We sell radio-controlled toys and want to add a foldable camera quadcopter that a beginner can carry in a bag and fly at home or in the garden. Our 2.4 GHz handset is made separately; this request is for the aircraft only.

1. Volume: 100,000 a year.
2. Ready to fly, with blade protection fitted, it stays within 370 × 370 mm and 70 mm high, and weighs at most 200 g.
3. It folds by hand, without tools, into a pouch 210 × 170 × 70 mm inside. Blade protection may come off for carrying.
4. With protection fitted and the battery half charged, it lifts at least 1.25 times its own weight. It flies for 0.13 h on a charge.
5. It sends 720p video to a phone over Wi-Fi. The user tilts the camera by hand from level to at least 40° down, and the lens never touches a flat floor.
6. The arms stay open in flight. A hard sideways knock folds an arm instead of breaking it.
7. A wall that presses on the blade protection with 3 N does not reach the blades.
8. It survives 30 N on one foot in a hard landing, 15 N upward under one rotor in a slanted one, 20 N at a rotor from a hand forcing an arm open, 10 N from a finger on the camera and 20 N on the power button.
9. The battery is changed by hand. Put in upside down, it must make no contact.
10. A worn motor can be replaced with a screwdriver, without soldering.
11. It is used indoors, or outdoors in calm, dry weather. No water protection is needed.

## Design

**What the weight asks of the rotors**

I budget 166 g with guards. Lifting 1.25 times that takes 208 g, or 52 g a rotor, and a hover takes 41.5 g a rotor. Ideal hover power goes with one over the rotor's diameter. A 65 mm propeller straight on a small motor would therefore need 135/65 = 2.1 times the power of a 135 mm one, and flight time would fall by half. I take 135 mm.

That propeller needs 5.7 mN·m at 7,250 rpm to lift about 58 g. An 8.5 × 20 coreless motor of 17,000 rpm/V gives 0.56 mN·m per ampere, so direct drive would take 10 A, which is its stall current (3.7 V / 0.36 ohm). It has to be geared. Nine teeth on 48 give 5.33. At 2.45 A, of which its own friction takes a little, the motor's shaft gives about 1.26 mN·m, and 1.26 × 5.33 × 0.85 = 5.7 mN·m. The controller limits each motor to 3 A, which gives 7.3 mN·m.

The motor hangs shaft down beside the rotor shaft, 8.55 mm away, and the gears run in a cup underneath. With the motor shaft up, the gear would sit between propeller and upper bush and add its 4.1 mm hub to the overhang. As it is, two oiled bronze bushes stand 20.1 mm apart, centre to centre, and the blades run 9.8 mm above the upper one. The 2 mm steel shaft has a hexagon head that carries the torque to the propeller, so the M1.6 screw only holds it down. An E-clip under the lower bush takes the thrust.

**Folding into the pouch**

The rotors stand 168 mm apart across and 166 mm along. Fixed arms with 24 mm pods would need 192 × 190 mm before any blade is counted, so the arms must fold. If they hinged downward, a pod would reach 42 + 12 = 54 mm below an elbow that lies 22 mm above the belly. With the roof at 45.7 mm the folded height would be 78 mm, over the limit. I fold them flat about vertical axes: the front pair 140° rearward, the rear pair 128° forward. Front and rear pods then lie 5.8 mm apart. With the blades parked 30° off the body's length, the craft folds to about 182 × 150 mm.

A vertical axis also keeps thrust and landing loads off the detent. In flight the detent sees mainly the rotor's reaction, 7.3 mN·m at most. A wall ahead or behind asks for more: pressing one guard with 3 N, it turns the arm toward the fold with 3 N × 32 mm, or about 0.1 N·m. An acetal leaf 2.4 mm thick at its root, of 7 N/mm, might let go at just that. I make it 3 mm thick there, which gives about 12 N/mm. Deflected 1.4 mm as it leaves its notch, it presses with 17 N. On a 62° flank at about 5 mm radius that is 0.16 N·m, and friction raises it to between 0.17 and 0.26. The arm holds with at least 1.7 times what the wall asks, and a harder knock in the folding direction folds it. A hand needs up to 0.26 / 0.042 = 6 N at the pod. The leaf then pulls on its pin with up to 0.26 / 0.005 = 52 N, so the pin is 3.2 mm thick. Its foot still sees about 34 MPa in bending, near what ABS bears, so its fatigue life must be calculated before release and the pin thickened if that is short. A knock the other way meets the open stop.

A slanted landing puts 15 N under a pod, 42 mm from the elbow. Thrust rings 7.8 mm across above and below the link's root share the moment with the edge of the stub's mouth. The upper ring alone would see 15 × 45.9 / 7.8 = 88 N.

**One seam through everything**

At 100,000 a year the plastic pieces are injection moulded. Body, arm stubs and links all part at 22 mm above the belly. Each half draws straight off its core, and the shells close round the links with half an elbow post in each. Eight screws from below hold the body, four of them up through the posts. They pull post against post, so the link keeps 0.2 mm of play however tight they are. A separate canopy closes the front of the roof.

Structural pieces are ABS, which is stiff and takes thread-forming screws. Most walls are 1.0 to 1.1 mm and most load-carrying ribs 1.35 mm. Propellers are polypropylene, which bends when it strikes something. Gear and detent leaf are acetal, the pinion is nylon and the lamp lenses are polycarbonate.

**Guards, camera and feet**

A full ring round each rotor would have to be paid for in lift. I guard only the outward side, with a rim on two spokes, all channels open downward in 1.0 mm ABS. The collar clips round the pod and pulls off before folding. The rim's inside stands 76.4 − 67.5 = 8.9 mm from the blade tips. I estimate 1.7 mm of give per newton, so 3 N uses 5.1 mm.

The camera is a drum between two cheeks. Squeezed O-rings on its trunnions hold the tilt, and lugs end it at level and 45°. At 45° the lens rim hangs about 9 mm below the belly, so the craft stands on four hollow legs and rubber feet, 10 mm in all, with about 1 mm to spare.

**Battery and wiring**

I estimate 5.7 A in a hover. An 800 mAh lithium-polymer cell then lasts 0.8 / 5.7 = 0.14 h. Full throttle takes 10 A, and 12.3 A at the motors' current limit, which the 25C cell (20 A) and the 15 A plugs carry. The pouch lies in a welded box that slides in at the tail and latches with a thumb tongue. The contacts sit 1.1 mm below the box's mid-height, so in an upside-down pack they are 2.25 mm off the holes and meet plastic.

A tray roofs the battery bay and carries the flight board and a bought Wi-Fi video board. Each arm has a flat three-core cable on edge round its elbow. The fold winds up 9.5 mm of it, and a loop in the body holds over 13 mm. Motors have their own plugs under the link's cover. Vents in belly and pod caps cool cell and motors, which dry use allows.

**Assembly and repair**

Each arm is built first: bushes, shaft, clip and gear, then the motor with its pinion from above, cap, cover and cup. Camera, contact board, tray and boards go into the lower shell. Then come detent leaves, arms, plugs and button, and the upper shell with its canopy. Feet, propellers, guards and battery follow.

To change a motor, the user opens the body (eight screws), lifts off the arm and undoes five more. That is long, because the stub overlaps the cover's screw, but it needs no soldering.

**Check against the brief**

1. Volume: not shown yet. Every made piece suits series tooling, but mould cavities and assembly time for 100,000 a year are still to be worked out. Not costed.
2. Size: met, 331 × 329 × 63 mm with guards. Mass: 166 g estimated, to be weighed.
3. Pouch: met, about 182 × 150 × 63 mm. Guards must come off and blades be turned first.
4. Lift: 4 × 58 = 232 g, or 1.4 times the weight, to be tested. Flight time: to be tested; 0.13 h uses 93% of the cell, so there is little margin.
5. Camera: tilt met, 45°. Floor clearance is about 1 mm with the craft standing level; in a hard landing with the camera tilted the lens may touch, to be tested. Missed for a landing more than about 2° nose-down with the camera fully tilted, where the lens does touch. Before release the front feet must reach ahead of the tilted lens, so that the nose comes down on them; the strength of their legs has to be worked out anew, and they may show in the picture. Video to be tested.
6. Arms: holding torque met by calculation; release in a crash to be tested, since a fitted guard meets the next rotor partway through the fold. Missed for a knock away from the fold, which the open stop has to take. Before release the arm must be free to swing well past its notch this way too, as a stop just beyond the notch would still take the blow. The detent leaf must move out of the link's way for that, and the strength of the stub with its wider mouth be worked out.
7. Guard: 5.1 of 8.9 mm, to be tested. By the same stiffness, a drift into a wall on one guard faster than about 0.5 m/s brings rim and blades together. That is beyond the 3 N asked, but stays open: the buyer must say whether it calls for stiffer spokes. A wall ahead or behind that presses one guard with 3 N also turns its arm toward the fold with about 0.1 N·m; the detent holds at least 0.17 by calculation when new, so the arm stays open. Acetal creeps, though: with its 0.5 mm preload gone, the leaf would hold only 0.17 × 0.9 / 1.4 = 0.11. Before release I must work out how much preload lasts, and stiffen the leaf if it is too little. The stiff leaf presses hard on its ABS notch, whose wear is to be tested.
8. Loads: all to be tested. The open stop worries me most. 20 N × 42 mm on a 6.8 mm lever is 124 N, on ribs about 1.35 mm thick. They are rooted in the stub's side wall and in its floor and roof. Their stress has to be worked out before release, and the ribs made thicker if ABS won't bear it. The legs stand only 17 mm apart in front and 27 mm behind, so a slanted landing does reach a pod.
9. Battery: met. Upside down, the pins are 2.25 mm off, less 0.1 mm of play; funnel and pin tip reach only 1.35 + 0.35 = 1.7 mm.
10. Motor: met, with 13 screws, if the spare comes with its plug and pinion fitted.
11. Environment: met. There are no seals.

The power button and handset stop the motors electronically; only pulling the battery isolates the craft.

The model doesn't yet have the changes that points 5 and 6 ask for before release: it still has the front feet behind the tilted lens and the open stop in the arm's way.

design.py (build123d, millimetres) builds the pieces and their assembly, and ends with product, the parts list, where each made piece names the folder of its shop programs. Its other words: bodies: what moves as one, the first standing still; joins: how the copies of a body hold; joints: a tree, each at 0 in the pose drawn; after: joints that move first; holds_by: the pair that keeps a setting, or hand, or load; stops: copies that meet at the end of a range; couples: gears, screws, belts and cables; cables: drawn only; order: each copy with the way it comes from, and how far; show: about six seconds of the product at work; comes_out: pulls right out; bends: pressed aside as the other moves; limbs: a latch, tab or flap that bends as part of its piece; yearly: how many are made in a year; spec: the ratings, loads, sizes and flows of such a product; drives: what moves each axis; balances: it walks, flies, swims or balances. Part 1 of 3:

FILE: design.py
"""Folding camera quadcopter: moulded body, four folding arms, geared brushed rotors, tilting camera, slide-in battery."""
import functools
import math

from build123d import *

# The nose points to -y and the craft's left is +x. All heights are above the belly, which stands STANCE above the floor.

# ---- Moulding
WALL = 1.0
RIB = 1.35  # ribs and bars that carry loads
BELLY, FLANK_WALL, STUB_WALL, GUARD_WALL = 1.1, 1.1, 1.1, WALL
DRAFT = 1.0  # faces that show
CORE_DRAFT = 0.6  # hidden ribs, bosses and bores
PLAY = 0.2
SEAM = 22  # height at which shells, links and pods part

# ---- Thread-forming screws 1.7 and their bosses
SCREW_D, HEAD_D, HEAD_H = 1.7, 3.2, 1.4
SCREW_L, LONG_SCREW_L = 5, 6
PILOT_D, CLEAR_D, SINK_D, BOSS_D = 1.3, 1.9, 3.7, 3.7
TOWER_D = SINK_D + 2 * WALL

# ---- Body. Plan: nose y, nose half width, greatest half width, tail half width, tail corner y, tail y, corner radius
PLAN = (-64.9, 22.4, 29.5, 21.6, 60, 62.3, 1.6)
FLANK = (-27, 32)  # the straight part of each side
HULL = {SEAM: PLAN, 16.5: (-60.2, 20, 28.2, 20.8, 59, 61.2, 2.2), 11: (-57.7, 18.7, 26.4, 19.8, 57.6, 59.7, 2.6),
        5.5: (-56.7, 18.2, 24.2, 18.6, 55.6, 57.6, 2.8), 0: (-56, 18, 21.5, 17.2, 53, 55, 3.0)}
BELLY_R = 2.6
# Roof: y, height, half width of the flat crown, slope of the side facets
ROOF = [(-66, 29, 14.2, 21), (-53, 36.8, 13.6, 31), (-40, 41.8, 13.3, 35.5), (-27, 44.6, 13.2, 38), (-14, 45.7, 13.4, 39), (-1, 45.2, 13.9, 38),
        (12, 43.8, 14.7, 35.5), (25, 41.5, 15.7, 33), (38, 38.5, 17, 32), (51, 35, 18.4, 37), (64, 31.2, 19.9, 48)]
TOP = 50  # above everything on the body
CANOPY = [(16.2, -63.5), (22.7, -34), (24.2, -1), (14, 5.7)]  # nose corner, a point of the side, rear corner, corner on the crown
CANOPY_GAP, LEDGE = 0.2, 1.5
CANOPY_BARS = [(-44, 34.3), (-3, 36.3)]  # y and top of the bars that the canopy is screwed to
PANELS = [(18.3, 8.6, 16.7), (36.5, 6.7, 11.8), (41.3, 4.7, 8.4)]  # sunk steps of the tail: front y, half widths at front and tail
PANEL_STEP, PANEL_CORNER = 0.6, 1.6
BUTTON_Y, BUTTON_D, BUTTON_FLAT, BUTTON_SKIRT, BUTTON_TRAVEL = 26.8, 10.2, 4.5, 37.8, 0.3
BUTTON_FLOAT = 0.5  # over its ears, so that the roof can never press the switch
KEY_RIBS = (-12, 12)  # y of the ribs that locate the shells on each other
# Landing legs with rubber feet, under the belly. At full tilt the lens hangs 9.1 under the belly, and they keep it off the ground
STANCE, LEG_D, LEG_DRAFT = 10, 8, 6
FOOT_D, FOOT_H = 6, 3
LEGS = [(s * x, y) for x, y in ((8.5, -30), (13.5, 36)) for s in (1, -1)]
LEG_Z = FOOT_H - STANCE  # the foot's seat

# ---- Arms. An arm's own x runs outward from its elbow
ROTOR_X, ROTOR_Y, ARM_ANGLE, LINK = 84, 83, 40, 42
FRONT_FOLD, REAR_FOLD = 140, 128
STUB_R, STUB_L, STUB_ROOT, STUB_EDGE = 8.9, 50, 13.1, 1.8
STUB_Z = (15.5, 28.6)
OVAL = (-16.3, 5.5, 9.5, 0.6)  # recess on the stub: from, to, width, depth
STUB_SCREW_X = -25.5
LINK_Z, COVER_FLOOR = (17.9, 25.9), 19
SHOULDER_X, SHOULDER_W, NECK_X, NECK_W = 3, 7.3, 34, 6.2  # the link's half width at its root and at the pod
POST_D, PIN_D = 5.8, 4.4  # the elbow's post in the lower and in the upper shell
# Detent: an acetal leaf, hung on a pin and propped by a rib, presses its nose into notches of the link's cam.
# At 12 N/mm it lets go at 0.17 to 0.26 N m, by the friction; a wall's 3 N on a guard asks for 0.1
CAM_R, CAM_TOP, NOTCH_DEPTH, DETENT_ANGLE = 5, SEAM - WALL, 0.9, 270
STEEP_FLANK, GENTLE_FLANK = 62, 40  # the leaf's own slant makes the second as hard to climb as the first
NOSE_R, NOSE_FLANK, PRELOAD = 0.5, 75, 0.5
LEAF_T, LEAF_TIP_T, LEAF_H, LEAF_Z = 3, 1.1, 3.9, 17
LEAF_FACE, FULCRUM_X = -CAM_R - 0.05, -13
LEAF_BACK = LEAF_FACE - LEAF_T
LEAF_PIN, LEAF_PIN_D, EYE_D = (-25, LEAF_FACE - LEAF_T / 2), 3.2, 5.6
# An arm's flat cable stands on edge in a closed channel round the hub: the cam's top is its floor, and a skirt keeps it from the open stop
SKIRT_R, SKIRT_ANGLE, FENCE_X, FENCE_Y = (5.1, 6.1), 118, (-21.5, -9.5), (-3.4, -2.3)
CORE_D, CABLE_Z = 0.85, 23.33  # three cores of 26 AWG
LIP_X, LIP_T = (17.5, 33), 1.15  # lips that stiffen the link's neck and locate its cover
COVER_SCREW_X, CUP_SCREW_X = 8.4, 24.3
COMB_X, COMB_Y, COMB_SLOT = 5.6, 4.2, 1.05  # bulkhead whose slot passes the cable
SLEEVE_WALL, SLEEVE_L = 0.27, 3  # shrunk on the cable, it bears on the bulkhead and takes its pull
LAMP_X, LAMP_Z, LAMP_BOARD, LAMP_T = 15.5, 20.4, (6, 21.5, 7.6), 0.8  # lamp under the link
COVER_SEAT = LAMP_Z - 0.8  # leaves the cover's screw two diameters of thread
LENS, LAMP_PADS = (6, 4), [(20.1, 0.9), (20.1, -0.8), (20.1, 2.6)]  # battery plus, motor minus, lamp minus
MOTOR_SOCKET_X, MOTOR_SOCKET, MOTOR_PLUG_W, MOTOR_PITCH = 13.15, (4.5, 4.2, 1.55), 3, 1.2  # Molex Pico-EZmate on the lamp board's back

# ---- Pod and rotor drive
CUP_R, CUP_Z, CAP_R, CAP_Z = 12.1, 7.5, 10.7, 38.6
# The pod's waist is a flat-sided key for the guard's fork, with a catch on each side for its hooks
KEY_R, KEY_Y, KEY_X = 10.2, 3.4, -2.3  # reach, half width, root
CATCH_X, CATCH_Y, CATCH_DEPTH, CATCH_ANGLE = -6.3, 7.95, 0.8, 75
CUP_STEP_R, CUP_STEP_Z, LUG_Z = 11.3, 10.6, 15.2
BULGE = (14.3, 5.9, 3)  # the cap's bulge over the motor: reach, half width, corner radius
SLOT_Y, SLOT_W, SLOT_Z = 2.85, 1.3, 29.5
VENT_R, VENT, VENT_STEP = 7.5, (3.6, 4), 62.5
CAP_SCREW_ANGLES, CAP_LUG_Z = (2 * VENT_STEP, -2 * VENT_STEP), LINK_Z[1] + RIB  # the cap's screws are driven through its last two vents
GEAR_HOLE_R, GEAR_HOLE_D = 4, 2.6
MODULE, PINION_TEETH, GEAR_TEETH, SHIFT, BACKLASH = 0.3, 9, 48, 0.3, 0.09
DEDENDUM = 1.35  # with the backlash, it lets the centres stray by 0.1
CENTRES = MODULE * (PINION_TEETH + GEAR_TEETH) / 2
RATIO = GEAR_TEETH / PINION_TEETH
MOTOR_D, MOTOR_L, MOTOR_Z, MOTOR_SHAFT_D, MOTOR_SHAFT_L = 8.5, 20, 16.1, 1, 4.3  # 8520 coreless motor
GRIP_Z, GRIP_ANGLES = (18, 24.5), (0, 90, 180, 270)  # crush ribs that grip the motor
MOTOR_GUIDE_Z, MOTOR_GUIDE_ANGLES = 33, (35, 90, 180, 270, 325)  # from here up, ribs of the cap centre the motor's top
SLIT_ANGLE, SLIT_W, SLIT_Z = 143, 1.8, 21.3  # passes the motor's leads and their plug, and leaves the seat a closed ring
PINION_Z, GEAR_Z, GEAR_HUB_Z = (MOTOR_Z - MOTOR_SHAFT_L, 15.3), (12.3, 14.7), (10.8, 14.9)  # each is pressed on flush with its shaft's end
TOOTH_LEAD = 0.45  # chamfer on the ends of the teeth that meet first as the motor goes in
BUSH_D, BUSH_L, BUSH_Z, TUBE_D = 4, 2, (16.2, 36.3), 6.4
BUSH_RIBS, BUSH_RIB_ANGLE = 6, 7  # crush ribs take the press, so that the tube is strained by only 0.5%
SHAFT_D, JOURNAL_D, KNURL_D, HEX_AF, SHAFT_Z = 2, 1.96, 1.7, 3, (GEAR_HUB_Z[0], 46.2)
CLIP_D, CLIP_T, GROOVE_W, END_FLOAT = 1.5, 0.4, 0.45, 0.2  # E-clip DIN 6799 1.5
CLIP_Z, HEX_Z = BUSH_Z[0] - END_FLOAT / 2 - CLIP_T, BUSH_Z[1] + BUSH_L + END_FLOAT / 2
TAP_DEPTH, DRILL_DEPTH = 4.5, 6
PRESS, KNURL_PRESS = 0.05, 0.09  # interference of a plug, and of a knurl or crush rib

# ---- Propeller. Blade: radius, chord, pitch angle, thickness
PROP_D, BLADE_Z, CAMBER, TIP_R = 135, 48.1, 0.04, 3.6
EDGE = 0.7  # the blades' edges are blunt so that they fill
BLADE = [(2, 8.2, 25, 1.8), (11.5, 13.6, 21, 1.5), (20.5, 17.5, 17, 1.2), (45, 14.1, 12, 1.0), (68.5, 10.6, 9, 0.85)]
HUB = [(3.1, 39.2), (3.35, 42), (4.45, 45), (4.75, 46), (4.75, 50.2), (4.3, 51.2), (3.8, 51.6), (3.6, 52.4), (2.9, 53)]
PROP_SCREW_D, PROP_SCREW_PITCH, PROP_SCREW_L, PROP_SEAT, PROP_SINK_D = 1.6, 0.35, 6, 48.7, 4.6  # M1.6; the shaft's hexagon takes the torque

# ---- Guard: (radius, height) along the upper and the lower edge of a spoke
GUARD_R, GUARD_Z, SPOKE_ANGLE, SPOKE_W = (76.4, 81.5), (44.6, 48.9), 56, 4.6
SPOKE_TOP = [(12, 25.6), (26, 25.9), (40, 26.9), (52, 28.6), (62.5, 31.3), (70.3, 35.3), (74.6, 40.2)]
SPOKE_UNDER = [(12, 22.25), (26, 22.3), (40, 22.7), (52, 24), (63.5, 26.8), (73.3, 31.6), (79.2, 38)]
BRACE_R, BRACE_STEP, BRACES = 18, 5.5, 8  # diagonal ribs keep a spoke's channel from twisting
COLLAR_R, COLLAR_T, COLLAR_ANGLE, BAND_R, BAND_ANGLE, BAND_BLEND = 10.55, 1.35, 138, 14.2, 66, 2
JAW_ROOT, JAW_FLEX = 4.3, 5  # where the collar's jaws start to bend, and by how many degrees they can open
HOOK_Y, PRONG_Y = CATCH_Y - CATCH_DEPTH, 7  # the hooks' tips and the outside of the fork
COLLAR_Z = (SEAM + 0.1, LINK_Z[1] - 0.1)

# ---- Camera. Its own z looks through the lens, its x is the tilt axis
CAMERA_Y, CAMERA_Z, TILT = -53, 10, 45
DRUM_R, DRUM_X = 9.5, 10
SNOUT = [(5, 14.6, 14.8, 5.4), (16.5, 13, 13.2, 5.4)]  # z, width, height, corner radius
RINGS = [(12.3, 17.8), (11.6, 19.1), (10.9, 20.4), (10, 22)]  # diameter, front
LENS_D, SENSOR, SENSOR_Z, LENS_Z = 7.4, 8, (12, 16), 21.6
TRUNNION_D, CAMERA_SCREW_X = 5, 6.9
LUG_R, LUG_L, LUG_ANGLE = (5.1, 8.2), 2, 20  # the lugs that end the tilt
ORING_CORD, ORING_SEAT_D = 1.5, 7.4  # O-ring 5 x 1.5, squeezed 20%, which keeps the tilt by friction
CHEEK_X, CHEEK_T = DRUM_X + PLAY, 4.5
TAIL_L, TAIL_H, TAIL_KEY = 17.5, 3.7, (13.4, 14.8, 1.2)  # the cheek's tail and its notch
NOSE_GAP = (CHEEK_X + CHEEK_T + 0.15, -48, CAMERA_Z + DRUM_R + PLAY)  # half width, rear edge, top

# ---- Battery, tray and boards
CELL, CELL_Y = (25, 44, 9), -11.2
PROTECTION_Y, PROTECTION_W, BULKHEAD_Z = (-13.5, -12.5), 22, 8  # the cell's protection board, which carries the socket; top of the wall behind it
PACK_X, PACK_Y, PACK_Z = 13.9, -18.8, (BELLY + 0.1, 12.45)
PACK_LEAD, PACK_LEAD_L = 1.2, 3  # lead-in round the pack's nose
SOCKET, CONTACT_PITCH, CONTACT_D, FUNNEL = (10, 5), 5, 1.5, 0.6
CONTACT_Z = 6.2  # below the pack's middle, so that the pins miss the socket's holes if the pack goes in upside down
TONGUE_W, TONGUE_T, TONGUE_Y, TONGUE_SLOT, TONGUE_LIFT = 16, 1.4, (34.7, 61), 1.2, 3.1
GRIP_RIBS = [(54, 1.2), (57, 1.6), (TONGUE_Y[1] - 0.7, 3)]  # y and depth of the ribs under the thumb; the last is the lip that it pulls on
BARB_W, BARB_Y, BARB_Z = 7.4, (44, 47), 0.2
BAY_END = 50  # where the belly stops and the battery's thumb tab shows
DECK_Z, TRAY_X, TRAY_Y, EAR_Z = 13.8, PACK_X + 0.3, (-43, -32, 40), 7
TRAY_LIP, TRAY_LIP_L = 1.2, 3  # the deck's rear edge turns up as a lead-in for the battery
EARS = [(x, y) for x in (-18, 18) for y in (-27, 27)]
CONTACT_Y, CONTACT_T, CONTACT_BOARD = -21, 1.2, (22, 14, 18.8)  # rear face; width, width of its tab, top
ROUTER_R = 0.8
LEAD_D, LEAD_Z, LEAD_PITCH = 1.6, 16.3, 6  # 20 AWG battery leads
SOLDER_ROOM = 1.8  # in front of the contact board, for their clipped ends and solder
XT30, XT30_PITCH, XT30_Y, XT30_H = (10.2, 5.2), 5, -10.3, (8.5, 12, 14.5)  # tops of the socket, of the plug's grip and of its solder cups
BOARD_Z, BOARD_T, BOARD_X, BOARD_Y = 22, 0.8, 19, (-14, 34)
BOARD_HOLES = [(x, y) for x in (-8, 8) for y in (-11.2, 31.2)]
ARM_SOCKET_X, ARM_SOCKET_Y, WIFI_SOCKET, ANTENNA_PAD = 15.8, (-6, 25.5), (-15.8, 9.7), (15, 15)
EH_PITCH, EH_W, EH_H, PLUG_H = 2.5, 3.8, 6, 8.1  # JST EH
SWITCH_W, SWITCH_H, PLUNGER_D, PLUNGER_H = 6, 3.5, 3.5, 9  # tact switch 6 x 6 x 9
WIFI_X, WIFI_Y, WIFI_HOLES = 13, (-42, -22.5), [(-10.5, -31), (10.5, -31)]
BOARD_TOP = BOARD_Z + BOARD_T
STAND = Location((0, 0, STANCE))


def spot(x, y, z):
    """A point of the craft as it stands on its feet."""
    return x, y, z + STANCE


class Arm:
    """One corner. hand is 1 where the link folds anticlockwise and the rotor turns clockwise (type A), else -1."""

    def __init__(self, name, side, end):
        self.name, self.side, self.end, self.hand = name, side, end, -side * end
        self.fold = FRONT_FOLD if end < 0 else REAR_FOLD
        self.angle = math.degrees(math.atan2(end * math.sin(math.radians(ARM_ANGLE)), side * math.cos(math.radians(ARM_ANGLE))))
        self.pod = Location((side * ROTOR_X, end * ROTOR_Y, 0), self.angle)
        self.elbow = self.pod * Location((-LINK, 0, 0))
        self.motor = self.pod * Location((-CENTRES, 0, 0))
        self.rotor = Location(self.pod.position, 90)

    def at(self, x, y, z):
        """A point of the arm, with y toward the side it folds to."""
        return spot(*(self.elbow * Location((x, y * self.hand, z))).position)


ARMS = [Arm("front left", 1, -1), Arm("rear right", -1, 1), Arm("front right", -1, -1), Arm("rear left", 1, 1)]
CAMERA = Location(Plane((0, CAMERA_Y, CAMERA_Z), x_dir=(1, 0, 0), z_dir=(0, -1, 0)))


# ---------------------------------------------------------------- sketches and features
def polar(r, angle):
    return r * math.cos(math.radians(angle)), r * math.sin(math.radians(angle))


def outline(*points):
    clockwise = sum(a[0] * b[1] - a[1] * b[0] for a, b in zip(points, points[1:] + points[:1])) < 0
    with BuildSketch() as sketch:
        Polygon(*(points[::-1] if clockwise else points), align=None)
    return sketch.face()


def rect(x0, x1, y0, y1, r=0):
    with BuildSketch() as sketch, Locations(((x0 + x1) / 2, (y0 + y1) / 2)):
        if r:
            RectangleRounded(abs(x1 - x0), abs(y1 - y0), r)
        else:
            Rectangle(abs(x1 - x0), abs(y1 - y0))
    return sketch.face()


def centred(width, height, r=0):
    return rect(-width / 2, width / 2, -height / 2, height / 2, r)


def disc(d, x=0, y=0):
    with BuildSketch() as sketch, Locations((x, y)):
        Circle(d / 2)
    return sketch.face()


def oval(x0, x1, width):
    with BuildSketch() as sketch, Locations(((x0 + x1) / 2, 0)):
        SlotOverall(x1 - x0, width)
    return sketch.face()


def hexagon(across_flats):
    return outline(*[polar(across_flats / math.sqrt(3), 60 * k) for k in range(6)])


def both_sides(half):
    """The whole of an outline that is symmetric about x = 0."""
    return outline(*half, *[(-x, y) for x, y in reversed(half)])


def prism(face, z0, z1, draft=0.0):
    """The sketch at z0, extruded to z1 and narrowing on the way."""
    face, height = face.moved(Location((0, 0, z0))), (0, 0, abs(z1 - z0))
    solid = Solid.extrude_taper(face, height, draft) if draft else Solid.extrude(face, height)
    return solid if z1 > z0 else solid.mirror(Plane.XY.offset(z0))


def pad(face, z0, z1, draft=0.0):
    add(prism(face, z0, z1, draft))


def pocket(face, z0, z1, draft=0.0):
    add(prism(face, z0, z1, draft), mode=Mode.SUBTRACT)


def peg(d, tip, root, draft=CORE_DRAFT):
    """A round peg, d across at its tip and wider toward its root."""
    length = abs(root - tip)
    return Solid.make_cone(d / 2, d / 2 + length * math.tan(math.radians(draft)), length, Plane((0, 0, tip), z_dir=(0, 0, root - tip)))


def boss(d, tip, root):
    add(peg(d, tip, root))


def cored(d, bottom, mouth):
    add(peg(d, bottom, mouth), mode=Mode.SUBTRACT)


def lead_in(d, mouth, way, size=0.3):
    """Chamfers the mouth of a bore that runs from there along way * z."""
    add(Solid.make_cone(d / 2 + size, d / 2 - size, 2 * size, Plane((0, 0, mouth), z_dir=(0, 0, way))), mode=Mode.SUBTRACT)


def pilot(mouth, bottom):
    cored(PILOT_D - 0.05, bottom, mouth)
    lead_in(PILOT_D, mouth, math.copysign(1, bottom - mouth), PLAY)


def counterbore(mouth, seat, through):
    cored(SINK_D, seat, mouth)
    pocket(disc(CLEAR_D), seat, through)


def turned(points, angle=360, start=0):
    """The profile (radius, z) revolved about z."""
    return swung(outline(*points), angle, start)


def swung(face, angle=360, start=0):
    return Solid.revolve(Plane.XZ * face, angle, Axis.Z).rotate(Axis.Z, start)


def across(points, half):
    """The profile (y, z) extruded along x, this far to each side."""
    return Solid.extrude(Plane.YZ.offset(-half) * outline(*points), (2 * half, 0, 0))


def rounded_prism(face, z0, z1, r, draft=DRAFT):
    """A drafted prism whose far edge is rounded."""
    with BuildPart() as part:
        pad(face, z0, z1, draft)
        fillet(part.faces().sort_by(Axis.Z)[-1 if z1 > z0 else 0].edges(), r)
    return part.solid()


# ---------------------------------------------------------------- the body's skin
def plan(row=PLAN, inset=0.0):
    nose, nose_w, width, tail_w, corner, tail, r = row
    end = RIB / WALL * inset  # nose and tail take the knocks, and their walls are thicker
    nose, nose_w, width, tail_w, corner, tail = nose + end, nose_w - 0.8 * inset, width - inset, tail_w - 0.6 * inset, corner - end, tail - end
    with BuildSketch() as sketch:
        with BuildLine():
            Line((-nose_w, nose), (nose_w, nose))
            for s in (1, -1):
                TangentArc((s * width, FLANK[0]), (s * nose_w, nose), tangent=(0, -1))
                Line((s * width, FLANK[0]), (s * width, FLANK[1]))
                TangentArc((s * width, FLANK[1]), (s * tail_w, corner), tangent=(0, 1))
            ThreePointArc((tail_w, corner), (0, tail), (-tail_w, corner))
        make_face()
        fillet([v for v in sketch.vertices() if not FLANK[0] - 1 < v.Y < FLANK[1] + 1], max(r - inset, 0.5))
    return sketch.face()


@functools.cache
def roof(depth=0.0):
    """All that lies this far or more under the crown and its two side facets."""
    sections, reach = [], PLAN[2] + 2
    for k, (y, z, crown, slope) in enumerate(ROOF):
        before, after = ROOF[max(k - 1, 0)], ROOF[min(k + 1, len(ROOF) - 1)]
        drop = depth * math.hypot(1, (after[1] - before[1]) / (after[0] - before[0]))
        z, crown = z - drop, crown - drop * math.tan(math.radians(slope / 2))
        half = [(reach, 0), (reach, z - (reach - crown) * math.tan(math.radians(slope))), (crown, z)]
        sections.append(Wire.make_polygon([(x, y, h) for x, h in half] + [(-x, y, h) for x, h in reversed(half)]))
    return Solid.make_loft(sections)


@functools.cache
def cabin(depth=0.0):
    """The body above the seam, this far under its skin."""
    return (prism(plan(inset=depth * FLANK_WALL / WALL), SEAM, TOP, CORE_DRAFT) & roof(depth)).solid()


@functools.cache
def hull(depth=0.0):
    """The body below the seam, this far under its skin."""
    lean = 1.05  # the walls slope, so a level inset is a little more than the wall
    with BuildPart() as part:
        loft([plan(row, depth * (FLANK_WALL / WALL if z == SEAM else lean)).moved(Location((0, 0, z))) for z, row in sorted(HULL.items())])
        if depth:
            split(bisect_by=Plane.XY.offset(depth * BELLY / WALL))
        fillet(part.faces().sort_by(Axis.Z)[0].edges(), BELLY_R - depth)
    return part.solid()


@functools.cache
def stub(z, depth=0.0):
    """Half a stub, from the seam to its top or bottom face at z, this far under its skin."""
    taper = math.degrees(math.atan2(STUB_ROOT - STUB_R, STUB_L))
    r, far = STUB_R - depth, z - math.copysign(depth * STUB_WALL / WALL, z - SEAM)
    with BuildSketch() as profile:
        add(outline((0, SEAM), (r, SEAM), (r - abs(far - SEAM) * math.tan(math.radians(DRAFT)), far), (0, far)))
        if z > SEAM:
            chamfer(profile.vertices().sort_by(Axis.X)[-2], STUB_EDGE - 0.6 * depth)
        else:
            fillet(profile.vertices().sort_by(Axis.X)[-2], STUB_EDGE - depth)
    with BuildPart() as part:
        add(swung(profile.face(), 180 - 2 * taper, taper - 90))
        for s in (1, -1):
            extrude((Plane.XZ * profile.face()).rotate(Axis.Z, s * (90 - taper)), STUB_L, dir=polar(1, s * (180 - taper)))
        pad(outline((0, 0), polar(STUB_L, 180 - taper), polar(STUB_L, taper - 180)), SEAM, far)
    return part.solid()


def link_mouth(arm, z):
    """What is cut from a stub's walls for its link: the ends of the cut are the open and the folded stop."""
    flank = [Vector(x, w).rotate(Axis.Z, arm.fold) for x, w in ((SHOULDER_X, SHOULDER_W), (NECK_X, NECK_W))]
    on_flank = lambda y: (flank[0].X + (flank[1].X - flank[0].X) * (y - flank[0].Y) / (flank[1].Y - flank[0].Y), y)
    out = STUB_R + 4
    points = [(SHOULDER_X, -out), (out, -out), (out, out), on_flank(out), on_flank(CAM_R), (SHOULDER_X, CAM_R)]
    return prism(outline(*[(x, y * arm.hand) for x, y in points]), SEAM, z, DRAFT).moved(arm.elbow)


def canopy_plan(grow=0.0):
    (x0, y0), (x1, y1), (x2, y2), (x3, y3) = CANOPY
    nose, side, rear, crown = (x0 + 0.75 * grow, y0 - grow), (x1 + grow, y1), (x2 + grow, y2 + grow / 2), (x3 + 0.3 * grow, y3 + grow)
    flip = lambda p: (-p[0], p[1])
    with BuildSketch() as sketch:
        with BuildLine():
            ThreePointArc(nose, side, rear)
            Polyline(rear, crown, flip(crown), flip(rear))
            ThreePointArc(flip(rear), flip(side), flip(nose))
            Line(flip(nose), nose)
        make_face()
    return sketch.face()


def panel_plan(step, grow=0.0):
    y, front, rear = PANELS[step]
    corner = [(front + grow, y - grow)] if step else [(front - PANEL_CORNER + grow / 2, y - grow), (front + 0.3 + grow, y + PANEL_CORNER - grow / 2)]
    return both_sides([*corner, (rear + grow, ROOF[-1][0] - 0.5)])


def button_plan(grow=0.0):
    with BuildSketch() as sketch:
        Circle(BUTTON_D / 2 + grow)
        split(bisect_by=Plane.XZ.offset(-BUTTON_FLAT - grow))
    return sketch.face()


def above(face, depth):
    """What lies over this sketch, down to depth under the roof."""
    return prism(face, SEAM + 2, TOP) - roof(depth)


def wedge(r, flanks, height):
    """A round of radius r at the origin, whose left and right flank run down from it at these angles."""
    left, right = [Vector(polar(r, 90 + s * angle)) for s, angle in zip((1, -1), flanks)]
    feet = [(p.X + s * (p.Y + height) / math.tan(math.radians(angle)), -height) for p, s, angle in zip((left, right), (-1, 1), flanks)]
    with BuildSketch() as sketch:
        with BuildLine():
            ThreePointArc(right, (0, r), left)
            Polyline(left, *feet, right)
        make_face()
    return sketch.face()


def open_stop(arm, root):
    """The rib in each shell that the link's shoulder meets."""
    face = rect(SHOULDER_X - RIB, SHOULDER_X + 0.1, -arm.hand * (SKIRT_R[1] + PLAY), -arm.hand * (STUB_R - 0.8))
    return prism(face, root, SEAM, DRAFT).moved(arm.elbow)


def arm_places(x, y=0):
    return [arm.elbow * Location((x, y * arm.hand, 0)) for arm in ARMS]


def nose_gap():
    x, y, z = NOSE_GAP
    return prism(rect(-x - PLAY, x + PLAY, PLAN[0] - 5, y), -1, z, CORE_DRAFT)


def bay_mouth():
    """The battery's way in at the tail, with a lead-in at its top."""
    mouth = prism(rect(-TRAY_X - 0.1, TRAY_X + 0.1, BAY_END, PLAN[5] + 5), -1, DECK_Z + 2, CORE_DRAFT)
    return mouth & across([(BAY_END - 1, -1), (PLAN[5] + 5, -1), (PLAN[5] + 5, DECK_Z + 1.5), (PLAN[5], DECK_Z + 1.5), (PLAN[5] - 3.3, DECK_Z), (BAY_END - 1, DECK_Z)], PLAN[2])


def leg(depth=0.0):
    """A landing leg, this far under its skin."""
    return peg(LEG_D - 2 * depth, LEG_Z + depth * BELLY / WALL, BELLY + depth, LEG_DRAFT)


# ---------------------------------------------------------------- body pieces
@functools.cache
def make_upper_shell():
    ceiling = STUB_Z[1] - STUB_WALL
    start, end, width, depth = OVAL
    with BuildPart() as part:
        add(cabin())
        with Locations(arm_places(0)):
            add(stub(STUB_Z[1]))
        # the room, kept lower under the canopy's ledge and the tail's steps
        with BuildPart(mode=Mode.SUBTRACT):
            add(cabin(WALL))
            add(above(canopy_plan(WALL), 2.1 * WALL), mode=Mode.SUBTRACT)
            for step in range(len(PANELS)):
                add(above(panel_plan(step, WALL), (step + 1) * PANEL_STEP + WALL), mode=Mode.SUBTRACT)
            with Locations(arm_places(0)):
                add(stub(STUB_Z[1], WALL))
        for step in range(len(PANELS)):
            add(above(panel_plan(step), (step + 1) * PANEL_STEP), mode=Mode.SUBTRACT)
        with Locations((0, BUTTON_Y)):
            pocket(button_plan(PLAY), BUTTON_SKIRT - 1, TOP)
        # the canopy's seat and its two bars
        add(above(canopy_plan(), 1.05 * WALL), mode=Mode.SUBTRACT)
        pocket(canopy_plan(-LEDGE), SEAM + 2, TOP)
        for y, z in CANOPY_BARS:
            add(prism(rect(-PLAN[2], PLAN[2], y - 2.2, y + 2.2), z - RIB, z) & roof(1.5 * WALL))
            pocket(disc(CLEAR_D, 0, y), z - RIB, z)
        # stubs: link mouth and oval recess
        add([link_mouth(arm, LINK_Z[1] + PLAY) for arm in ARMS], mode=Mode.SUBTRACT)
        with Locations(arm_places(0)):
            pad(oval(start - WALL, end + WALL, width + 2 * WALL), ceiling - depth, ceiling + 0.3)
            pocket(oval(start, end, width), STUB_Z[1], STUB_Z[1] - depth, 20)
            pad(disc(POST_D + 2), ceiling, LINK_Z[1] + 0.15)
            boss(PIN_D, SEAM, ceiling)
        with Locations(arm_places(STUB_SCREW_X)):
            boss(BOSS_D, SEAM, ceiling + 0.3)
        with Locations(arm_places(0) + arm_places(STUB_SCREW_X)):
            pilot(SEAM, ceiling - 0.4)
        add([open_stop(arm, ceiling + 0.3) for arm in ARMS])
        with Locations(arm_places(FULCRUM_X - 3, LEAF_PIN[1])):
            boss(2, LEAF_Z + LEAF_H + PLAY, ceiling + 0.3)
    return part.part


def belly_slots():
    """Air for the boards, the barometer and the cell."""
    return [rect(x - 1.5, x + 1.5, y0, y1, 1) for x in (-9, -4.5, 0, 4.5, 9) for y0, y1 in ((-45, -38), (-16, 5), (8, 29))]


@functools.cache
def make_lower_shell():
    floor, sole = BELLY - 0.3, STUB_Z[0] + STUB_WALL - 0.3  # ribs and bosses start inside the walls
    with BuildPart() as part:
        add(hull())
        with Locations(arm_places(0)):
            add(stub(STUB_Z[0]))
        with BuildPart(mode=Mode.SUBTRACT):
            add(hull(WALL))
            with Locations(arm_places(0)):
                add(stub(STUB_Z[0], WALL))
        add([nose_gap(), bay_mouth()], mode=Mode.SUBTRACT)
        add([prism(slot, 0, BELLY) for slot in belly_slots()], mode=Mode.SUBTRACT)
        pocket(rect(-BARB_W / 2 - 0.8, BARB_W / 2 + 0.8, BARB_Y[0] - 0.5, BARB_Y[1] + 0.3), 0, BELLY)
        add(across([(BAY_END - 1.3, BELLY), (BAY_END + 1.3, BELLY - 1), (BAY_END + 1.3, BELLY)], TRAY_X), mode=Mode.SUBTRACT)  # lead-in for the battery
        # hollow legs
        with Locations(LEGS):
            add(leg())
            add(leg(WALL), mode=Mode.SUBTRACT)
        # stubs: link mouth, open stop, elbow post with its thrust ring, screw tower, seat of the detent leaf, fence of the cable
        add([link_mouth(arm, LINK_Z[0] - PLAY) for arm in ARMS], mode=Mode.SUBTRACT)
        add([open_stop(arm, sole) for arm in ARMS])
        with Locations(arm_places(0)):
            pad(disc(POST_D + 2), sole, LINK_Z[0] - 0.05)
            boss(POST_D - 0.1, SEAM, sole)
        with Locations(arm_places(STUB_SCREW_X)):
            boss(TOWER_D, SEAM, sole)
        with Locations(arm_places(0) + arm_places(STUB_SCREW_X)):
            counterbore(STUB_Z[0] - 1, SEAM - WALL, SEAM)
        with Locations(arm_places(*LEAF_PIN)):
            pad(disc(EYE_D - 1), sole, LEAF_Z)
            boss(LEAF_PIN_D - 0.08, CAM_TOP, LEAF_Z)
        for arm in ARMS:
            with Locations(arm.elbow):
                for y, z in ((LEAF_BACK + 0.03, CAM_TOP), (LEAF_FACE, LEAF_Z)):
                    pad(rect(FULCRUM_X - RIB - PLAY, FULCRUM_X, arm.hand * y, -arm.hand * (STUB_R + 0.5)), sole, z, CORE_DRAFT)
                pad(rect(*FENCE_X, *(arm.hand * y for y in FENCE_Y)), sole, LINK_Z[1] - WALL, CORE_DRAFT)
        # inside: tray bosses, slots of the contact board whose backs stop the battery's case, guides for its nose, saddles of the camera cheeks, ribs that locate the upper shell
        with Locations(EARS):
            boss(BOSS_D, EAR_Z, floor)
            pilot(EAR_Z, 2)
        tail_end, edge = CAMERA_Y + TAIL_L + 0.1, CONTACT_BOARD[0] / 2 + 0.1
        for s in (1, -1):
            pad(rect(s * (edge - 1.5), s * (edge + RIB), CONTACT_Y - CONTACT_T - 0.1 - RIB, PACK_Y + 0.1), floor, EAR_Z, CORE_DRAFT)
            pad(rect(s * (PACK_X - 0.03), s * (PACK_X + WALL), PACK_Y + PACK_LEAD_L, PACK_Y + PACK_LEAD_L + 8), floor, EAR_Z - 2, CORE_DRAFT)
            pocket(rect(s * (edge - 2), s * (edge + 0.05), CONTACT_Y - CONTACT_T - 0.1, CONTACT_Y + 0.1), EAR_Z, BELLY, CORE_DRAFT)
            middle, outer = CHEEK_X + CHEEK_T / 2, CHEEK_X + CHEEK_T
            saddle = prism(rect(s * (middle - RIB / 2), s * (middle + RIB / 2), NOSE_GAP[1] + 0.5, tail_end + 0.5), floor, CAMERA_Z - TAIL_H - 0.05, CORE_DRAFT)
            add(saddle - Solid.make_cylinder(DRUM_R + 0.1, 2 * outer, Plane((-outer, CAMERA_Y, CAMERA_Z), z_dir=(1, 0, 0))))
            pad(rect(s * outer, s * (outer + RIB + PLAY), TRAY_Y[0], tail_end + 0.5), floor, CAMERA_Z + 2, CORE_DRAFT)
            pad(rect(s * CHEEK_X, s * (outer + RIB + PLAY), tail_end - 0.1, tail_end + 0.1 + RIB), floor, CAMERA_Z + 2, CORE_DRAFT)
            inside = PLAN[2] - FLANK_WALL - 0.1
            for y in KEY_RIBS:
                add(prism(rect(s * (inside - 1.7), s * (PLAN[2] + 1), y - 0.8, y + 0.8), SEAM - 14, SEAM, CORE_DRAFT) & hull(WALL / 2))
                pad(rect(s * (inside - RIB), s * inside, y - RIB / 2, y + RIB / 2), SEAM - 0.5, SEAM + 1.2)
        add(prism(rect(-PLAN[2], PLAN[2], tail_end - 0.1, tail_end + 0.1 + WALL), floor, BELLY + 3, CORE_DRAFT) & hull(WALL / 2))  # spreads a landing on the front legs
    return part.part


@functools.cache
def make_canopy():
    with BuildPart() as part:
        pad(canopy_plan(-CANOPY_GAP), SEAM + 2, TOP)
        add(roof(), mode=Mode.INTERSECT)
        add(roof(WALL), mode=Mode.SUBTRACT)
        for y, z in CANOPY_BARS:
            add(peg(BOSS_D, z, TOP).moved(Location((0, y, 0))) & roof(WALL / 2))
            with Locations((0, y)):
                pilot(z, z + SCREW_L - 0.4 if y < FLANK[0] else z + 7.5)
    return part.part


@functools.cache
def make_button():
    socket = BOARD_TOP + PLUNGER_H
    with BuildPart() as part:
        with Locations((0, BUTTON_Y)):
            pad(button_plan(), BUTTON_SKIRT, TOP, DRAFT)
        add(roof(0.1), mode=Mode.INTERSECT)
        # two ears under the roof keep it in, and a hollow stem sits on the switch
        add(prism(rect(-BUTTON_D / 2 - 1.3, BUTTON_D / 2 + 1.3, BUTTON_Y - 1.5, BUTTON_Y + 1.5), BUTTON_SKIRT, TOP) & roof(PANEL_STEP + WALL + BUTTON_FLOAT))
        add(prism(button_plan(-WALL).moved(Location((0, BUTTON_Y))), BUTTON_SKIRT, TOP, DRAFT) & roof(1.2), mode=Mode.SUBTRACT)
        add(peg(PLUNGER_D + 0.3 + 2 * WALL, socket - 3, TOP).moved(Location((0, BUTTON_Y, 0))) & roof(0.6))
        with Locations((0, BUTTON_Y)):
            pocket(disc(PLUNGER_D + 0.3), socket - 3, socket)
            lead_in(PLUNGER_D + 0.3, socket - 3, 1)
            cored(PLUNGER_D - 1, BUTTON_SKIRT + 1.3, socket)
    return part.part


def tray_windows():
    """The first passes the battery leads, their solder joints and their plug as the tray goes down over the contact board."""
    front = CONTACT_Y - CONTACT_T - SOLDER_ROOM
    return [rect(-XT30[0] / 2 - 0.3, XT30[0] / 2 + 0.3, front, -8, 1), rect(-11.5, 11.5, -6, 9, 2), rect(-11.5, 11.5, 11.5, 27, 2), rect(-5, 5, 29.5, 36, 2), rect(-6, 6, TRAY_Y[1] + 1, front - 2.5, 2)]


def tray_lip(z, half):
    """A wedge that rises from this height to the tray's rear edge."""
    rear = TRAY_Y[2]
    return across([(rear - TRAY_LIP_L, z), (rear, z + TRAY_LIP), (rear, z)], half)


@functools.cache
def make_tray():
    """Roofs the battery bay, keys the camera cheeks and carries the boards."""
    front, shoulder, rear = TRAY_Y
    top, outer = DECK_Z + WALL, TRAY_X + WALL + 0.1
    with BuildPart() as part:
        pad(rect(-outer, outer, shoulder, rear), EAR_Z, top, CORE_DRAFT)
        pocket(rect(-TRAY_X - 0.1, TRAY_X + 0.1, shoulder - 1, rear + 1), EAR_Z, DECK_Z, CORE_DRAFT)
        pad(rect(-TRAY_X, TRAY_X, front, shoulder + 1), DECK_Z, top)
        add(tray_lip(top, TRAY_X + WALL))
        add(tray_lip(DECK_Z, TRAY_X), mode=Mode.SUBTRACT)
        pocket(rect(-9, 9, front - 3, front + 7, 2), DECK_Z, top)  # way of the camera's ribbon
        for window in tray_windows():
            pocket(window, DECK_Z, top)
        pocket(rect(-CONTACT_BOARD[1] / 2 - ROUTER_R, CONTACT_BOARD[1] / 2 + ROUTER_R, CONTACT_Y - CONTACT_T - 0.1, CONTACT_Y + 0.1), DECK_Z, top)
        key0, key1, key_depth = TAIL_KEY
        for s in (1, -1):
            pad(rect(s * CHEEK_X, s * TRAY_X, CAMERA_Y + key0 + 0.1, CAMERA_Y + key1 - 0.1), DECK_Z - key_depth + 0.1, DECK_Z)
            pad(rect(s * (TRAY_X - RIB), s * TRAY_X, front, CONTACT_Y), top, top + 3, CORE_DRAFT)
        pad(rect(-TRAY_X + 0.5, TRAY_X - 0.5, front + 7.3, front + 7.3 + RIB), top, top + 2.5, CORE_DRAFT)  # ties the two arms that key the cheeks
        for x, y in EARS:
            pad(rect(math.copysign(outer - 0.5, x), x, y - 2.4, y + 2.4), EAR_Z, EAR_Z + RIB)
            pad(disc(4.8, x, y), EAR_Z, EAR_Z + RIB)
            pocket(disc(CLEAR_D, x, y), EAR_Z, EAR_Z + RIB)
        with Locations(BOARD_HOLES + WIFI_HOLES):
            boss(BOSS_D, BOARD_Z, top)
            pilot(BOARD_Z, top + 0.5)
    return part.part


def pack_block(inset=0.0):
    """The pack's outline, this far under its skin, with the lead-in at the sides and the bottom of its nose."""
    x, y, z = PACK_X - inset, PACK_Y + inset, PACK_Z[0] + inset
    lead, length = (size * (1 - 0.27 * inset) for size in (PACK_LEAD, PACK_LEAD_L))
    block = prism(both_sides([(x - lead, y), (x, y + length), (x, PLAN[5] + 2)]), PACK_Z[1], z, CORE_DRAFT)
    return block - across([(y - length, z + 2 * lead), (y + 2 * length, z - lead), (y - length, z - lead)], PLAN[2])


def socket_notch():
    return prism(rect(-SOCKET[0] / 2 - 0.15, SOCKET[0] / 2 + 0.15, PACK_Y - 1, PACK_Y + 1.5), PACK_Z[1], CONTACT_Z - SOCKET[1] / 2 - 0.05, CORE_DRAFT)


def tongue_gap(bottom):
    """The way of the latch tongue through the case's floor and rear wall."""
    half = TONGUE_W / 2 + TONGUE_SLOT
    return prism(rect(-half, half, TONGUE_Y[0], PLAN[5] + 12), PACK_Z[1], bottom, CORE_DRAFT)


def weld_ridges():
    """The energy directors on the case's rim for the ultrasonic weld. The lid is drawn with the grooves that they melt into it."""
    z = PACK_Z[1]
    section = Plane.XZ * outline((-0.15, z), (0.15, z), (0, z + 0.25))
    start = PACK_Y + PACK_LEAD_L
    return [Solid.extrude(section.moved(Location((s * (PACK_X - 0.55), start, 0))), (0, BAY_END + 5 - start, 0)) for s in (1, -1)]


@functools.cache
def make_battery_case():
    """A tub with a closed room for the cell, and a latch tongue that runs out under the tail as a thumb tab."""
    sole, floor, inner, rear = PACK_Z[0], PACK_Z[0] + WALL, PACK_X - WALL / 2, CELL_Y + CELL[1] + 0.3
    with BuildPart() as part:
        add(pack_block() & hull())
        add(pack_block(WALL) & hull(WALL), mode=Mode.SUBTRACT)
        add([socket_notch(), tongue_gap(sole - 1)], mode=Mode.SUBTRACT)
        add(weld_ridges())
        # a cradle for the socket and a wall behind its board take the plug's pull and push, so that none reaches the pouch
        for s in (1, -1):
            pad(rect(s * (SOCKET[0] / 2 + 0.05), s * (SOCKET[0] / 2 + 0.15 + WALL), PACK_Y + WALL / 2, PROTECTION_Y[0]), floor - 0.3, CONTACT_Z + SOCKET[1] / 2, CORE_DRAFT)
        pad(rect(-inner, inner, PROTECTION_Y[1] + 0.05, CELL_Y - 0.1), floor - 0.3, BULKHEAD_Z, CORE_DRAFT)
        pad(rect(-inner, inner, rear, rear + WALL + 0.15), floor - 0.3, PACK_Z[1], CORE_DRAFT)
        # tongue, barb with its lead-in, and the thumb's ribs
        pad(rect(-TONGUE_W / 2, TONGUE_W / 2, TONGUE_Y[0] - 0.8, TONGUE_Y[1]), sole, sole + TONGUE_T)
        add(across([(BARB_Y[0], sole), (BARB_Y[1] - 0.8, BARB_Z), (BARB_Y[1], BARB_Z), (BARB_Y[1], sole)], BARB_W / 2))
        for y, depth in GRIP_RIBS:
            add(rounded_prism(rect(1 - TONGUE_W / 2, TONGUE_W / 2 - 1, y - 0.6, y + 0.6), sole, sole - depth, 0.3))
    return part.part


@functools.cache
def make_battery_lid():
    """Closes the pack, 1.25 above the cell so that this can swell."""
    z = PACK_Z[1]
    rim = lambda solid: solid.solid().faces().sort_by(Axis.Z)[-1].moved(Location((0, 0, -z)))
    with BuildPart() as part:
        pad(rim(pack_block() & hull()), z, z + WALL)
        add(across([(PACK_Y, z + WALL - 0.4), (PACK_Y + 0.6, z + WALL), (PACK_Y, z + WALL)], PLAN[2]), mode=Mode.SUBTRACT)  # lead-in
        add(weld_ridges(), mode=Mode.SUBTRACT)
        for s in (1, -1):  # ribs that locate it in the tub
            for y0, y1 in ((PACK_Y + PACK_LEAD_L, CELL_Y - 1.5), (BAY_END - 4, BAY_END + 4)):
                pad(rect(s * (PACK_X - 2 * WALL - 0.1), s * (PACK_X - WALL - 0.1), y0, y1), z - 1, z)
        # a flap closes the rear wall over the tongue, and stops this before a thumb overstrains it
        half, y = TONGUE_W / 2 + TONGUE_SLOT - PLAY, GRIP_RIBS[1][0]
        pad(rect(-half, half, y - 0.55, y + 0.55), z, PACK_Z[0] + TONGUE_T + TONGUE_LIFT, CORE_DRAFT)
        # one tab holds the socket down in its notch, another closes the wall in front of the pouch
        pad(rect(-SOCKET[0] / 2, SOCKET[0] / 2, PACK_Y, PACK_Y + WALL), z, CONTACT_Z + SOCKET[1] / 2 + 0.1, CORE_DRAFT)
        pad(rect(1 - PROTECTION_W / 2, PROTECTION_W / 2 - 1, PROTECTION_Y[1] + 0.1, CELL_Y - 0.15), z, BULKHEAD_Z + 1.5)
    return part.part


# ---------------------------------------------------------------- camera
def half_drum(way, depth=0.0):
    with BuildPart() as part:
        Cylinder(DRUM_R - depth, 3 * DRUM_X, rotation=(0, 90, 0))
        add(prism(centred(2 * (DRUM_X - 1.25 * depth), 3 * DRUM_R), 0, way * 2 * DRUM_R, CORE_DRAFT), mode=Mode.INTERSECT)
    return part.solid()


def snout(depth=0.0, front=SNOUT[1][0]):
    """The square-shouldered base of the lens barrel, this far under its skin."""
    a, b = SNOUT
    end = [u + (v - u) * (front - a[0]) / (b[0] - a[0]) for u, v in zip(a, b)]
    return Solid.make_loft([centred(w - 2 * depth, h - 2 * depth, r - depth).outer_wire().moved(Location((0, 0, z))) for z, w, h, r in (a, end)], ruled=True)


@functools.cache
def make_camera_front():
    with BuildPart() as part:
        add([half_drum(1), snout()])
        start = SNOUT[-1][0]
        for d, z in RINGS:
            add(rounded_prism(disc(d), start, z, 0.3, 2 * DRAFT))
            start = z
        add([half_drum(1, WALL), snout(WALL, SENSOR_Z[1] - 2)], mode=Mode.SUBTRACT)
        pocket(centred(SENSOR + PLAY, SENSOR + PLAY), SENSOR_Z[1] - 2, SENSOR_Z[1], DRAFT)
        cored(LENS_D + 0.1, RINGS[-1][1], SENSOR_Z[1])
        for s in (1, -1):  # screw bosses, trunnions and stop lugs
            with Locations((s * CAMERA_SCREW_X, 0)):
                pad(rect(0, s * (DRUM_X - CAMERA_SCREW_X - 0.5), -0.7, 0.7), DRUM_R - 0.6, 0, CORE_DRAFT)
            add(peg(BOSS_D - 0.3, 0, SENSOR_Z[1]).moved(Location((s * CAMERA_SCREW_X, 0, 0))) & (half_drum(1, WALL / 2) + snout(WALL / 2, SENSOR_Z[1] - 1)))
            with Locations((s * CAMERA_SCREW_X, 0)):
                pilot(0, DRUM_R - 2)
            length = CHEEK_X + CHEEK_T - WALL - PLAY - DRUM_X
            with Locations(Location(Plane((s * DRUM_X, 0, 0), z_dir=(s, 0, 0)))):
                add(turned([(0, -0.4), (TRUNNION_D / 2, -0.4), (TRUNNION_D / 2, length - 0.3), (TRUNNION_D / 2 - 0.3, length), (0, length)]))
            add(Solid.revolve(rect(s * (DRUM_X - 0.4), s * (CHEEK_X + LUG_L), *LUG_R), LUG_ANGLE, Axis.X))
        pocket(centred(2 * DRUM_X + 0.3, 2 * DRUM_R), 0, -TRUNNION_D)  # room for the back half
    return part.part


def ribbon_slot():
    return prism(centred(6.6, 1.6), -DRUM_R - 1, -DRUM_R + 2)

@functools.cache
def make_camera_back():
    with BuildPart() as part:
        add(half_drum(-1))
        add(half_drum(-1, WALL), mode=Mode.SUBTRACT)
        add(ribbon_slot(), mode=Mode.SUBTRACT)
        for s in (1, -1):  # screw towers, and posts behind the sensor
            add(peg(TOWER_D - 0.2, 0, -DRUM_R).moved(Location((s * CAMERA_SCREW_X, 0, 0))) & half_drum(-1, 0.2))
            add(peg(1.8, SENSOR_Z[0], -DRUM_R).moved(Location((0, s * 2.9, 0))) & (half_drum(-1, WALL / 2) + prism(centred(SENSOR, SENSOR + 1), 0, SENSOR_Z[0])))
            with Locations((s * CAMERA_SCREW_X, 0)):
                counterbore(-DRUM_R - 1, -WALL, 0)
    return part.part


@functools.cache
def make_camera_cheek():
    """Its own z runs outward along the tilt axis and its x to the rear. Symmetric about y = 0, so one piece serves both sides."""
    key0, key1, key_depth = TAIL_KEY
    inside = CHEEK_T - WALL
    with BuildPart() as part:
        add(rounded_prism(disc(2 * DRUM_R), 0, CHEEK_T, 0.7))
        pad(rect(DRUM_R - 2, TAIL_L, -TAIL_H, TAIL_H), 0, CHEEK_T, CORE_DRAFT)
        for s in (1, -1):  # notches for the tray's key
            add(prism(rect(key0 - 0.05, key1 + 0.05, s * (TAIL_H - key_depth), s * (TAIL_H + 1)), CHEEK_T, 0, CORE_DRAFT), mode=Mode.SUBTRACT)
        pocket(disc(2 * (DRUM_R - WALL)), 0, inside, DRAFT)
        pocket(rect(DRUM_R + 0.2, TAIL_L - WALL, -1.5, 1.5), 0, inside, DRAFT)
        boss(ORING_SEAT_D + 2 * WALL, 0, inside)
        # ribs that the stop lug meets at both ends of the tilt
        for s in (1, -1):
            for angle, side in ((90, -1), (90 + LUG_ANGLE + TILT, 1)):
                with Locations(Location((0, 0, 0), s * angle)):
                    pad(rect(ORING_SEAT_D / 2 + 0.3, DRUM_R - 0.9, s * side * -0.02, s * side * RIB), inside, 0.6, CORE_DRAFT)
        pocket(disc(ORING_SEAT_D), 0, ORING_CORD + 0.3)
        lead_in(ORING_SEAT_D, 0, 1, PLAY)
        pocket(disc(TRUNNION_D + PLAY), 0, inside)
    return part.part


# ---------------------------------------------------------------- link and pod
def link_plan(inset=0.0):
    """The beam between shoulder and pod; the room inside it runs out at the shoulder."""
    w = lambda x: SHOULDER_W + (NECK_W - SHOULDER_W) * (x - SHOULDER_X) / (NECK_X - SHOULDER_X) - inset
    x0, x1 = SHOULDER_X - inset, NECK_X + 2
    return outline((x0, -w(x0)), (x1, -w(x1)), (x1, w(x1)), (x0, w(x0)))


def key_plan(inset=0.0, root=KEY_X - 4):
    with BuildSketch() as sketch:
        Circle(KEY_R - inset)
        add(rect(root, 2 * KEY_R, inset - KEY_Y, KEY_Y - inset), mode=Mode.INTERSECT)
    return sketch.face()


def catch_x(y):
    """The catch's back face, which leans a little so that a firm pull frees the hook."""
    return CATCH_X - (CATCH_Y - y) / math.tan(math.radians(CATCH_ANGLE))


def catch_plan(s):
    """The boss of a cap screw, with a ramp in front and the catch behind."""
    points = [(KEY_X, KEY_Y - 1), (KEY_X, HOOK_Y - 0.3), (KEY_X - 2, CATCH_Y), (CATCH_X, CATCH_Y), (catch_x(KEY_Y - 1), KEY_Y - 1)]
    return outline(*[(x, s * y) for x, y in points])


def hub_plan():
    """The link's round root, as wide as the cable's skirt."""
    with BuildSketch() as sketch:
        add([disc(2 * SKIRT_R[1]), rect(0, SHOULDER_X + 0.5, -SKIRT_R[1], SKIRT_R[1])])
    return sketch.face()


def link_beam(z):
    """Half the beam, from the seam to its top or bottom face at z, with the long edges rounded."""
    inset = abs(z - SEAM) * math.tan(math.radians(DRAFT))
    with BuildPart() as part:
        loft([link_plan().moved(Location((0, 0, SEAM))), link_plan(inset).moved(Location((2 * inset, 0, z)))], ruled=True)
        fillet(part.faces().sort_by(Axis.Z)[-1 if z > SEAM else 0].edges().sort_by(SortBy.LENGTH)[-2:], 0.6)
    return part.solid()


@functools.cache
def make_link():
    """The upper half of a link with the pod's frame: motor seat, bearing tube and deck."""
    top, ceiling, motor = LINK_Z[1], LINK_Z[1] - WALL, LINK - CENTRES
    tube = (BUSH_Z[0] + 0.2, BUSH_Z[1] + BUSH_L - 0.2)
    with BuildPart() as part:
        add(link_beam(top))
        with Locations((LINK, 0)):  # key and catches for the guard, and spigot for the cup
            for face in (key_plan(), catch_plan(1), catch_plan(-1)):
                pad(face, SEAM, top, CORE_DRAFT)
            spigot = CUP_R - WALL - 0.1
            add(turned([(0, SEAM), (spigot, SEAM), (spigot, SEAM - 0.7), (spigot - 0.3, SEAM - WALL), (0, SEAM - WALL)]))
            pocket(key_plan(WALL, 0), SEAM - WALL, ceiling, CORE_DRAFT)
        pocket(link_plan(WALL) & rect(0, motor, -SHOULDER_W, SHOULDER_W), SEAM - WALL, ceiling, DRAFT)
        # elbow hub
        pad(hub_plan(), ceiling, top)
        pad(disc(PIN_D + 0.3 + 2 * WALL), SEAM + 0.05, ceiling)
        cored(PIN_D + 0.25, SEAM, top)
        lead_in(PIN_D + 0.3, top, -1)
        add(prism(rect(COMB_X, COMB_X + RIB, -SHOULDER_W, SHOULDER_W) & link_plan(WALL / 2), ceiling, SEAM + 0.2, CORE_DRAFT))
        for s in (1, -1):
            pocket(rect(COMB_X - 1, COMB_X + RIB + 1, s * (COMB_Y - COMB_SLOT / 2), s * (COMB_Y + COMB_SLOT / 2)), SEAM, ceiling, CORE_DRAFT)
        pad(rect(PIN_D / 2 + 0.6, COMB_X + 0.3, -RIB / 2, RIB / 2), ceiling, SEAM + PLAY)
        neck, inner = rect(*LIP_X, -SHOULDER_W, SHOULDER_W), link_plan(WALL + 0.15 + LIP_T)
        for outer, z0, z1 in ((link_plan(WALL / 2), ceiling, SEAM), (link_plan(WALL + 0.15), SEAM + 0.5, COVER_FLOOR + PLAY)):
            add([prism(face, z0, z1, CORE_DRAFT) for face in ((outer & neck) - inner).faces()])
        for x, z, depth in ((COVER_SCREW_X, LAMP_Z + LAMP_T, ceiling + 0.2), (CUP_SCREW_X, COVER_FLOOR, ceiling - 0.5)):
            with Locations((x, 0)):
                boss(BOSS_D, z, ceiling)
                pilot(z, depth)
        # bearing tube, motor seat with a slit for the leads, and the shelf that the motor stops on
        with Locations((LINK, 0)):
            boss(TUBE_D, tube[0], ceiling)
            boss(TUBE_D, tube[1], top)
        with Locations((motor, 0)):
            boss(MOTOR_D + 2 * WALL + 0.1, GRIP_Z[0], ceiling)
        pad(rect(motor + 2.6, LINK - TUBE_D / 2 + 0.6, -0.7, 0.7), ceiling, MOTOR_Z - WALL, CORE_DRAFT)
        with Locations((motor, 0)):
            add(motor_seat(), mode=Mode.SUBTRACT)
            lead_in(MOTOR_D + 0.2, top, -1)
        with Locations((LINK, 0)):
            middle = sum(tube) / 2
            for z, end, way in ((BUSH_Z[0] + BUSH_L, tube[0], 1), (BUSH_Z[1], tube[1], -1)):
                cored(SHAFT_D + 1.2, middle, z)
                add(bush_seat(end, z), mode=Mode.SUBTRACT)
                lead_in(BUSH_D, end, way, PLAY)
            with Locations([polar(VENT_R, angle) for angle in CAP_SCREW_ANGLES]):
                pilot(top, SEAM - WALL)
    return part.part


def bush_seat(mouth, bottom):
    with BuildSketch() as sketch:
        Circle(BUSH_D / 2 + 0.03)
        r, half = (BUSH_D - KNURL_PRESS) / 2, BUSH_D / 2 * math.radians(BUSH_RIB_ANGLE) / 2
        with PolarLocations(0, BUSH_RIBS):
            add(rect(r, r + 1, -half, half), mode=Mode.SUBTRACT)
    return prism(sketch.face(), mouth, bottom)


def motor_seat():
    with BuildPart() as part:
        boss(MOTOR_D + 0.03, MOTOR_Z, LINK_Z[1])
        for angle in GRIP_ANGLES:
            r = (MOTOR_D - KNURL_PRESS) / 2
            add(turned([(r, GRIP_Z[0]), (r + 1, GRIP_Z[0]), (r + 1, GRIP_Z[1] + 2), (r, GRIP_Z[1])], 8, angle - 4), mode=Mode.SUBTRACT)
        with Locations(Location((0, 0, 0), SLIT_ANGLE)):
            pad(rect(MOTOR_D / 2 - 1, MOTOR_D / 2 + 2, -SLIT_W / 2, SLIT_W / 2), LINK_Z[1], SLIT_Z, CORE_DRAFT)
    return part.solid()


def skirt_plan(inner):
    """From this radius to the outside of the cable's skirt, on the side away from the fold. Its nose is bevelled to scoop the cable in."""
    outer, end = SKIRT_R[1], SHOULDER_X - 0.1
    with BuildSketch() as sketch:
        add([disc(2 * outer), rect(0, end, -outer, 0)])
        add([disc(2 * inner), rect(0, end, -inner, 0)], mode=Mode.SUBTRACT)
        add(outline((end, 0), (0, 0), polar(SKIRT_R[0], 6 - SKIRT_ANGLE), polar(outer - 0.5, -SKIRT_ANGLE), polar(2 * outer, -SKIRT_ANGLE), (end, -2 * outer)), mode=Mode.INTERSECT)
    return sketch.face()


@functools.cache
def make_link_cover_a():
    """The lower half of a link that folds anticlockwise, with the detent's cam."""
    bottom, floor = LINK_Z[0], COVER_FLOOR
    with BuildPart() as part:
        add(link_beam(bottom))
        pocket(link_plan(WALL), SEAM, floor, DRAFT)
        pocket(disc(2 * CUP_R + 0.3, LINK), SEAM, bottom, CORE_DRAFT)
        pocket(disc(MOTOR_D + 2 * WALL + 0.5, LINK - CENTRES), SEAM, bottom, CORE_DRAFT)
        # cam: a notch for open, with a lead-in for the leaf, and one each for the front and the rear fold
        pad(disc(2 * CAM_R) & rect(-CAM_R, SHOULDER_X + 0.3, -CAM_R, CAM_R), SEAM, bottom, CORE_DRAFT)
        pad(disc(2 * CAM_R) & rect(SHOULDER_X, CAM_R, -CAM_R, CAM_R), bottom + WALL / 2, SEAM, CORE_DRAFT)
        pad(rect(CAM_R - 1, COVER_SCREW_X - 2, -RIB / 2, RIB / 2), floor, LAMP_Z)
        for fold, flank in ((0, STEEP_FLANK), (FRONT_FOLD, STEEP_FLANK), (REAR_FOLD, GENTLE_FLANK)):
            with Locations(Location((*polar(CAM_R - NOTCH_DEPTH + NOSE_R, DETENT_ANGLE - fold), 0), -fold)):
                pocket(wedge(NOSE_R + 0.06, (STEEP_FLANK, flank), NOSE_R + 0.1), bottom, CAM_TOP, CORE_DRAFT)
                if not fold:
                    lead_in(2 * NOSE_R + 0.04, bottom, 1, PRELOAD - 0.1)
        # floor and skirt of the cable's channel, over the leaf
        pad(skirt_plan(CAM_R - 0.5), CAM_TOP, SEAM)
        pad(skirt_plan(SKIRT_R[0]), SEAM, LINK_Z[1] - WALL - 0.1)
        cored(POST_D + 0.2, bottom, SEAM)
        lead_in(POST_D + 0.2, bottom, 1)
        # screw tower under the lamp board, lamp window, and a collar that keys the link's boss
        with Locations((COVER_SCREW_X, 0)):
            boss(TOWER_D, LAMP_Z, floor)
            counterbore(bottom - 1, COVER_SEAT, LAMP_Z)
        pocket(disc(CLEAR_D, CUP_SCREW_X), bottom, floor)
        with Locations((LAMP_X, 0)):
            pocket(centred(LENS[0] + PLAY, LENS[1] + PLAY, 1.1), bottom, floor)
        with Locations((CUP_SCREW_X, 0)):
            pad(disc(BOSS_D + PLAY + 2 * LIP_T), floor, LAMP_Z - PLAY)
            cored(BOSS_D + PLAY, floor, LAMP_Z)
    return part.part


@functools.cache
def make_link_cover_b():
    with BuildPart() as part:
        add(mirror(make_link_cover_a(), Plane.XZ, mode=Mode.PRIVATE))
    return part.part
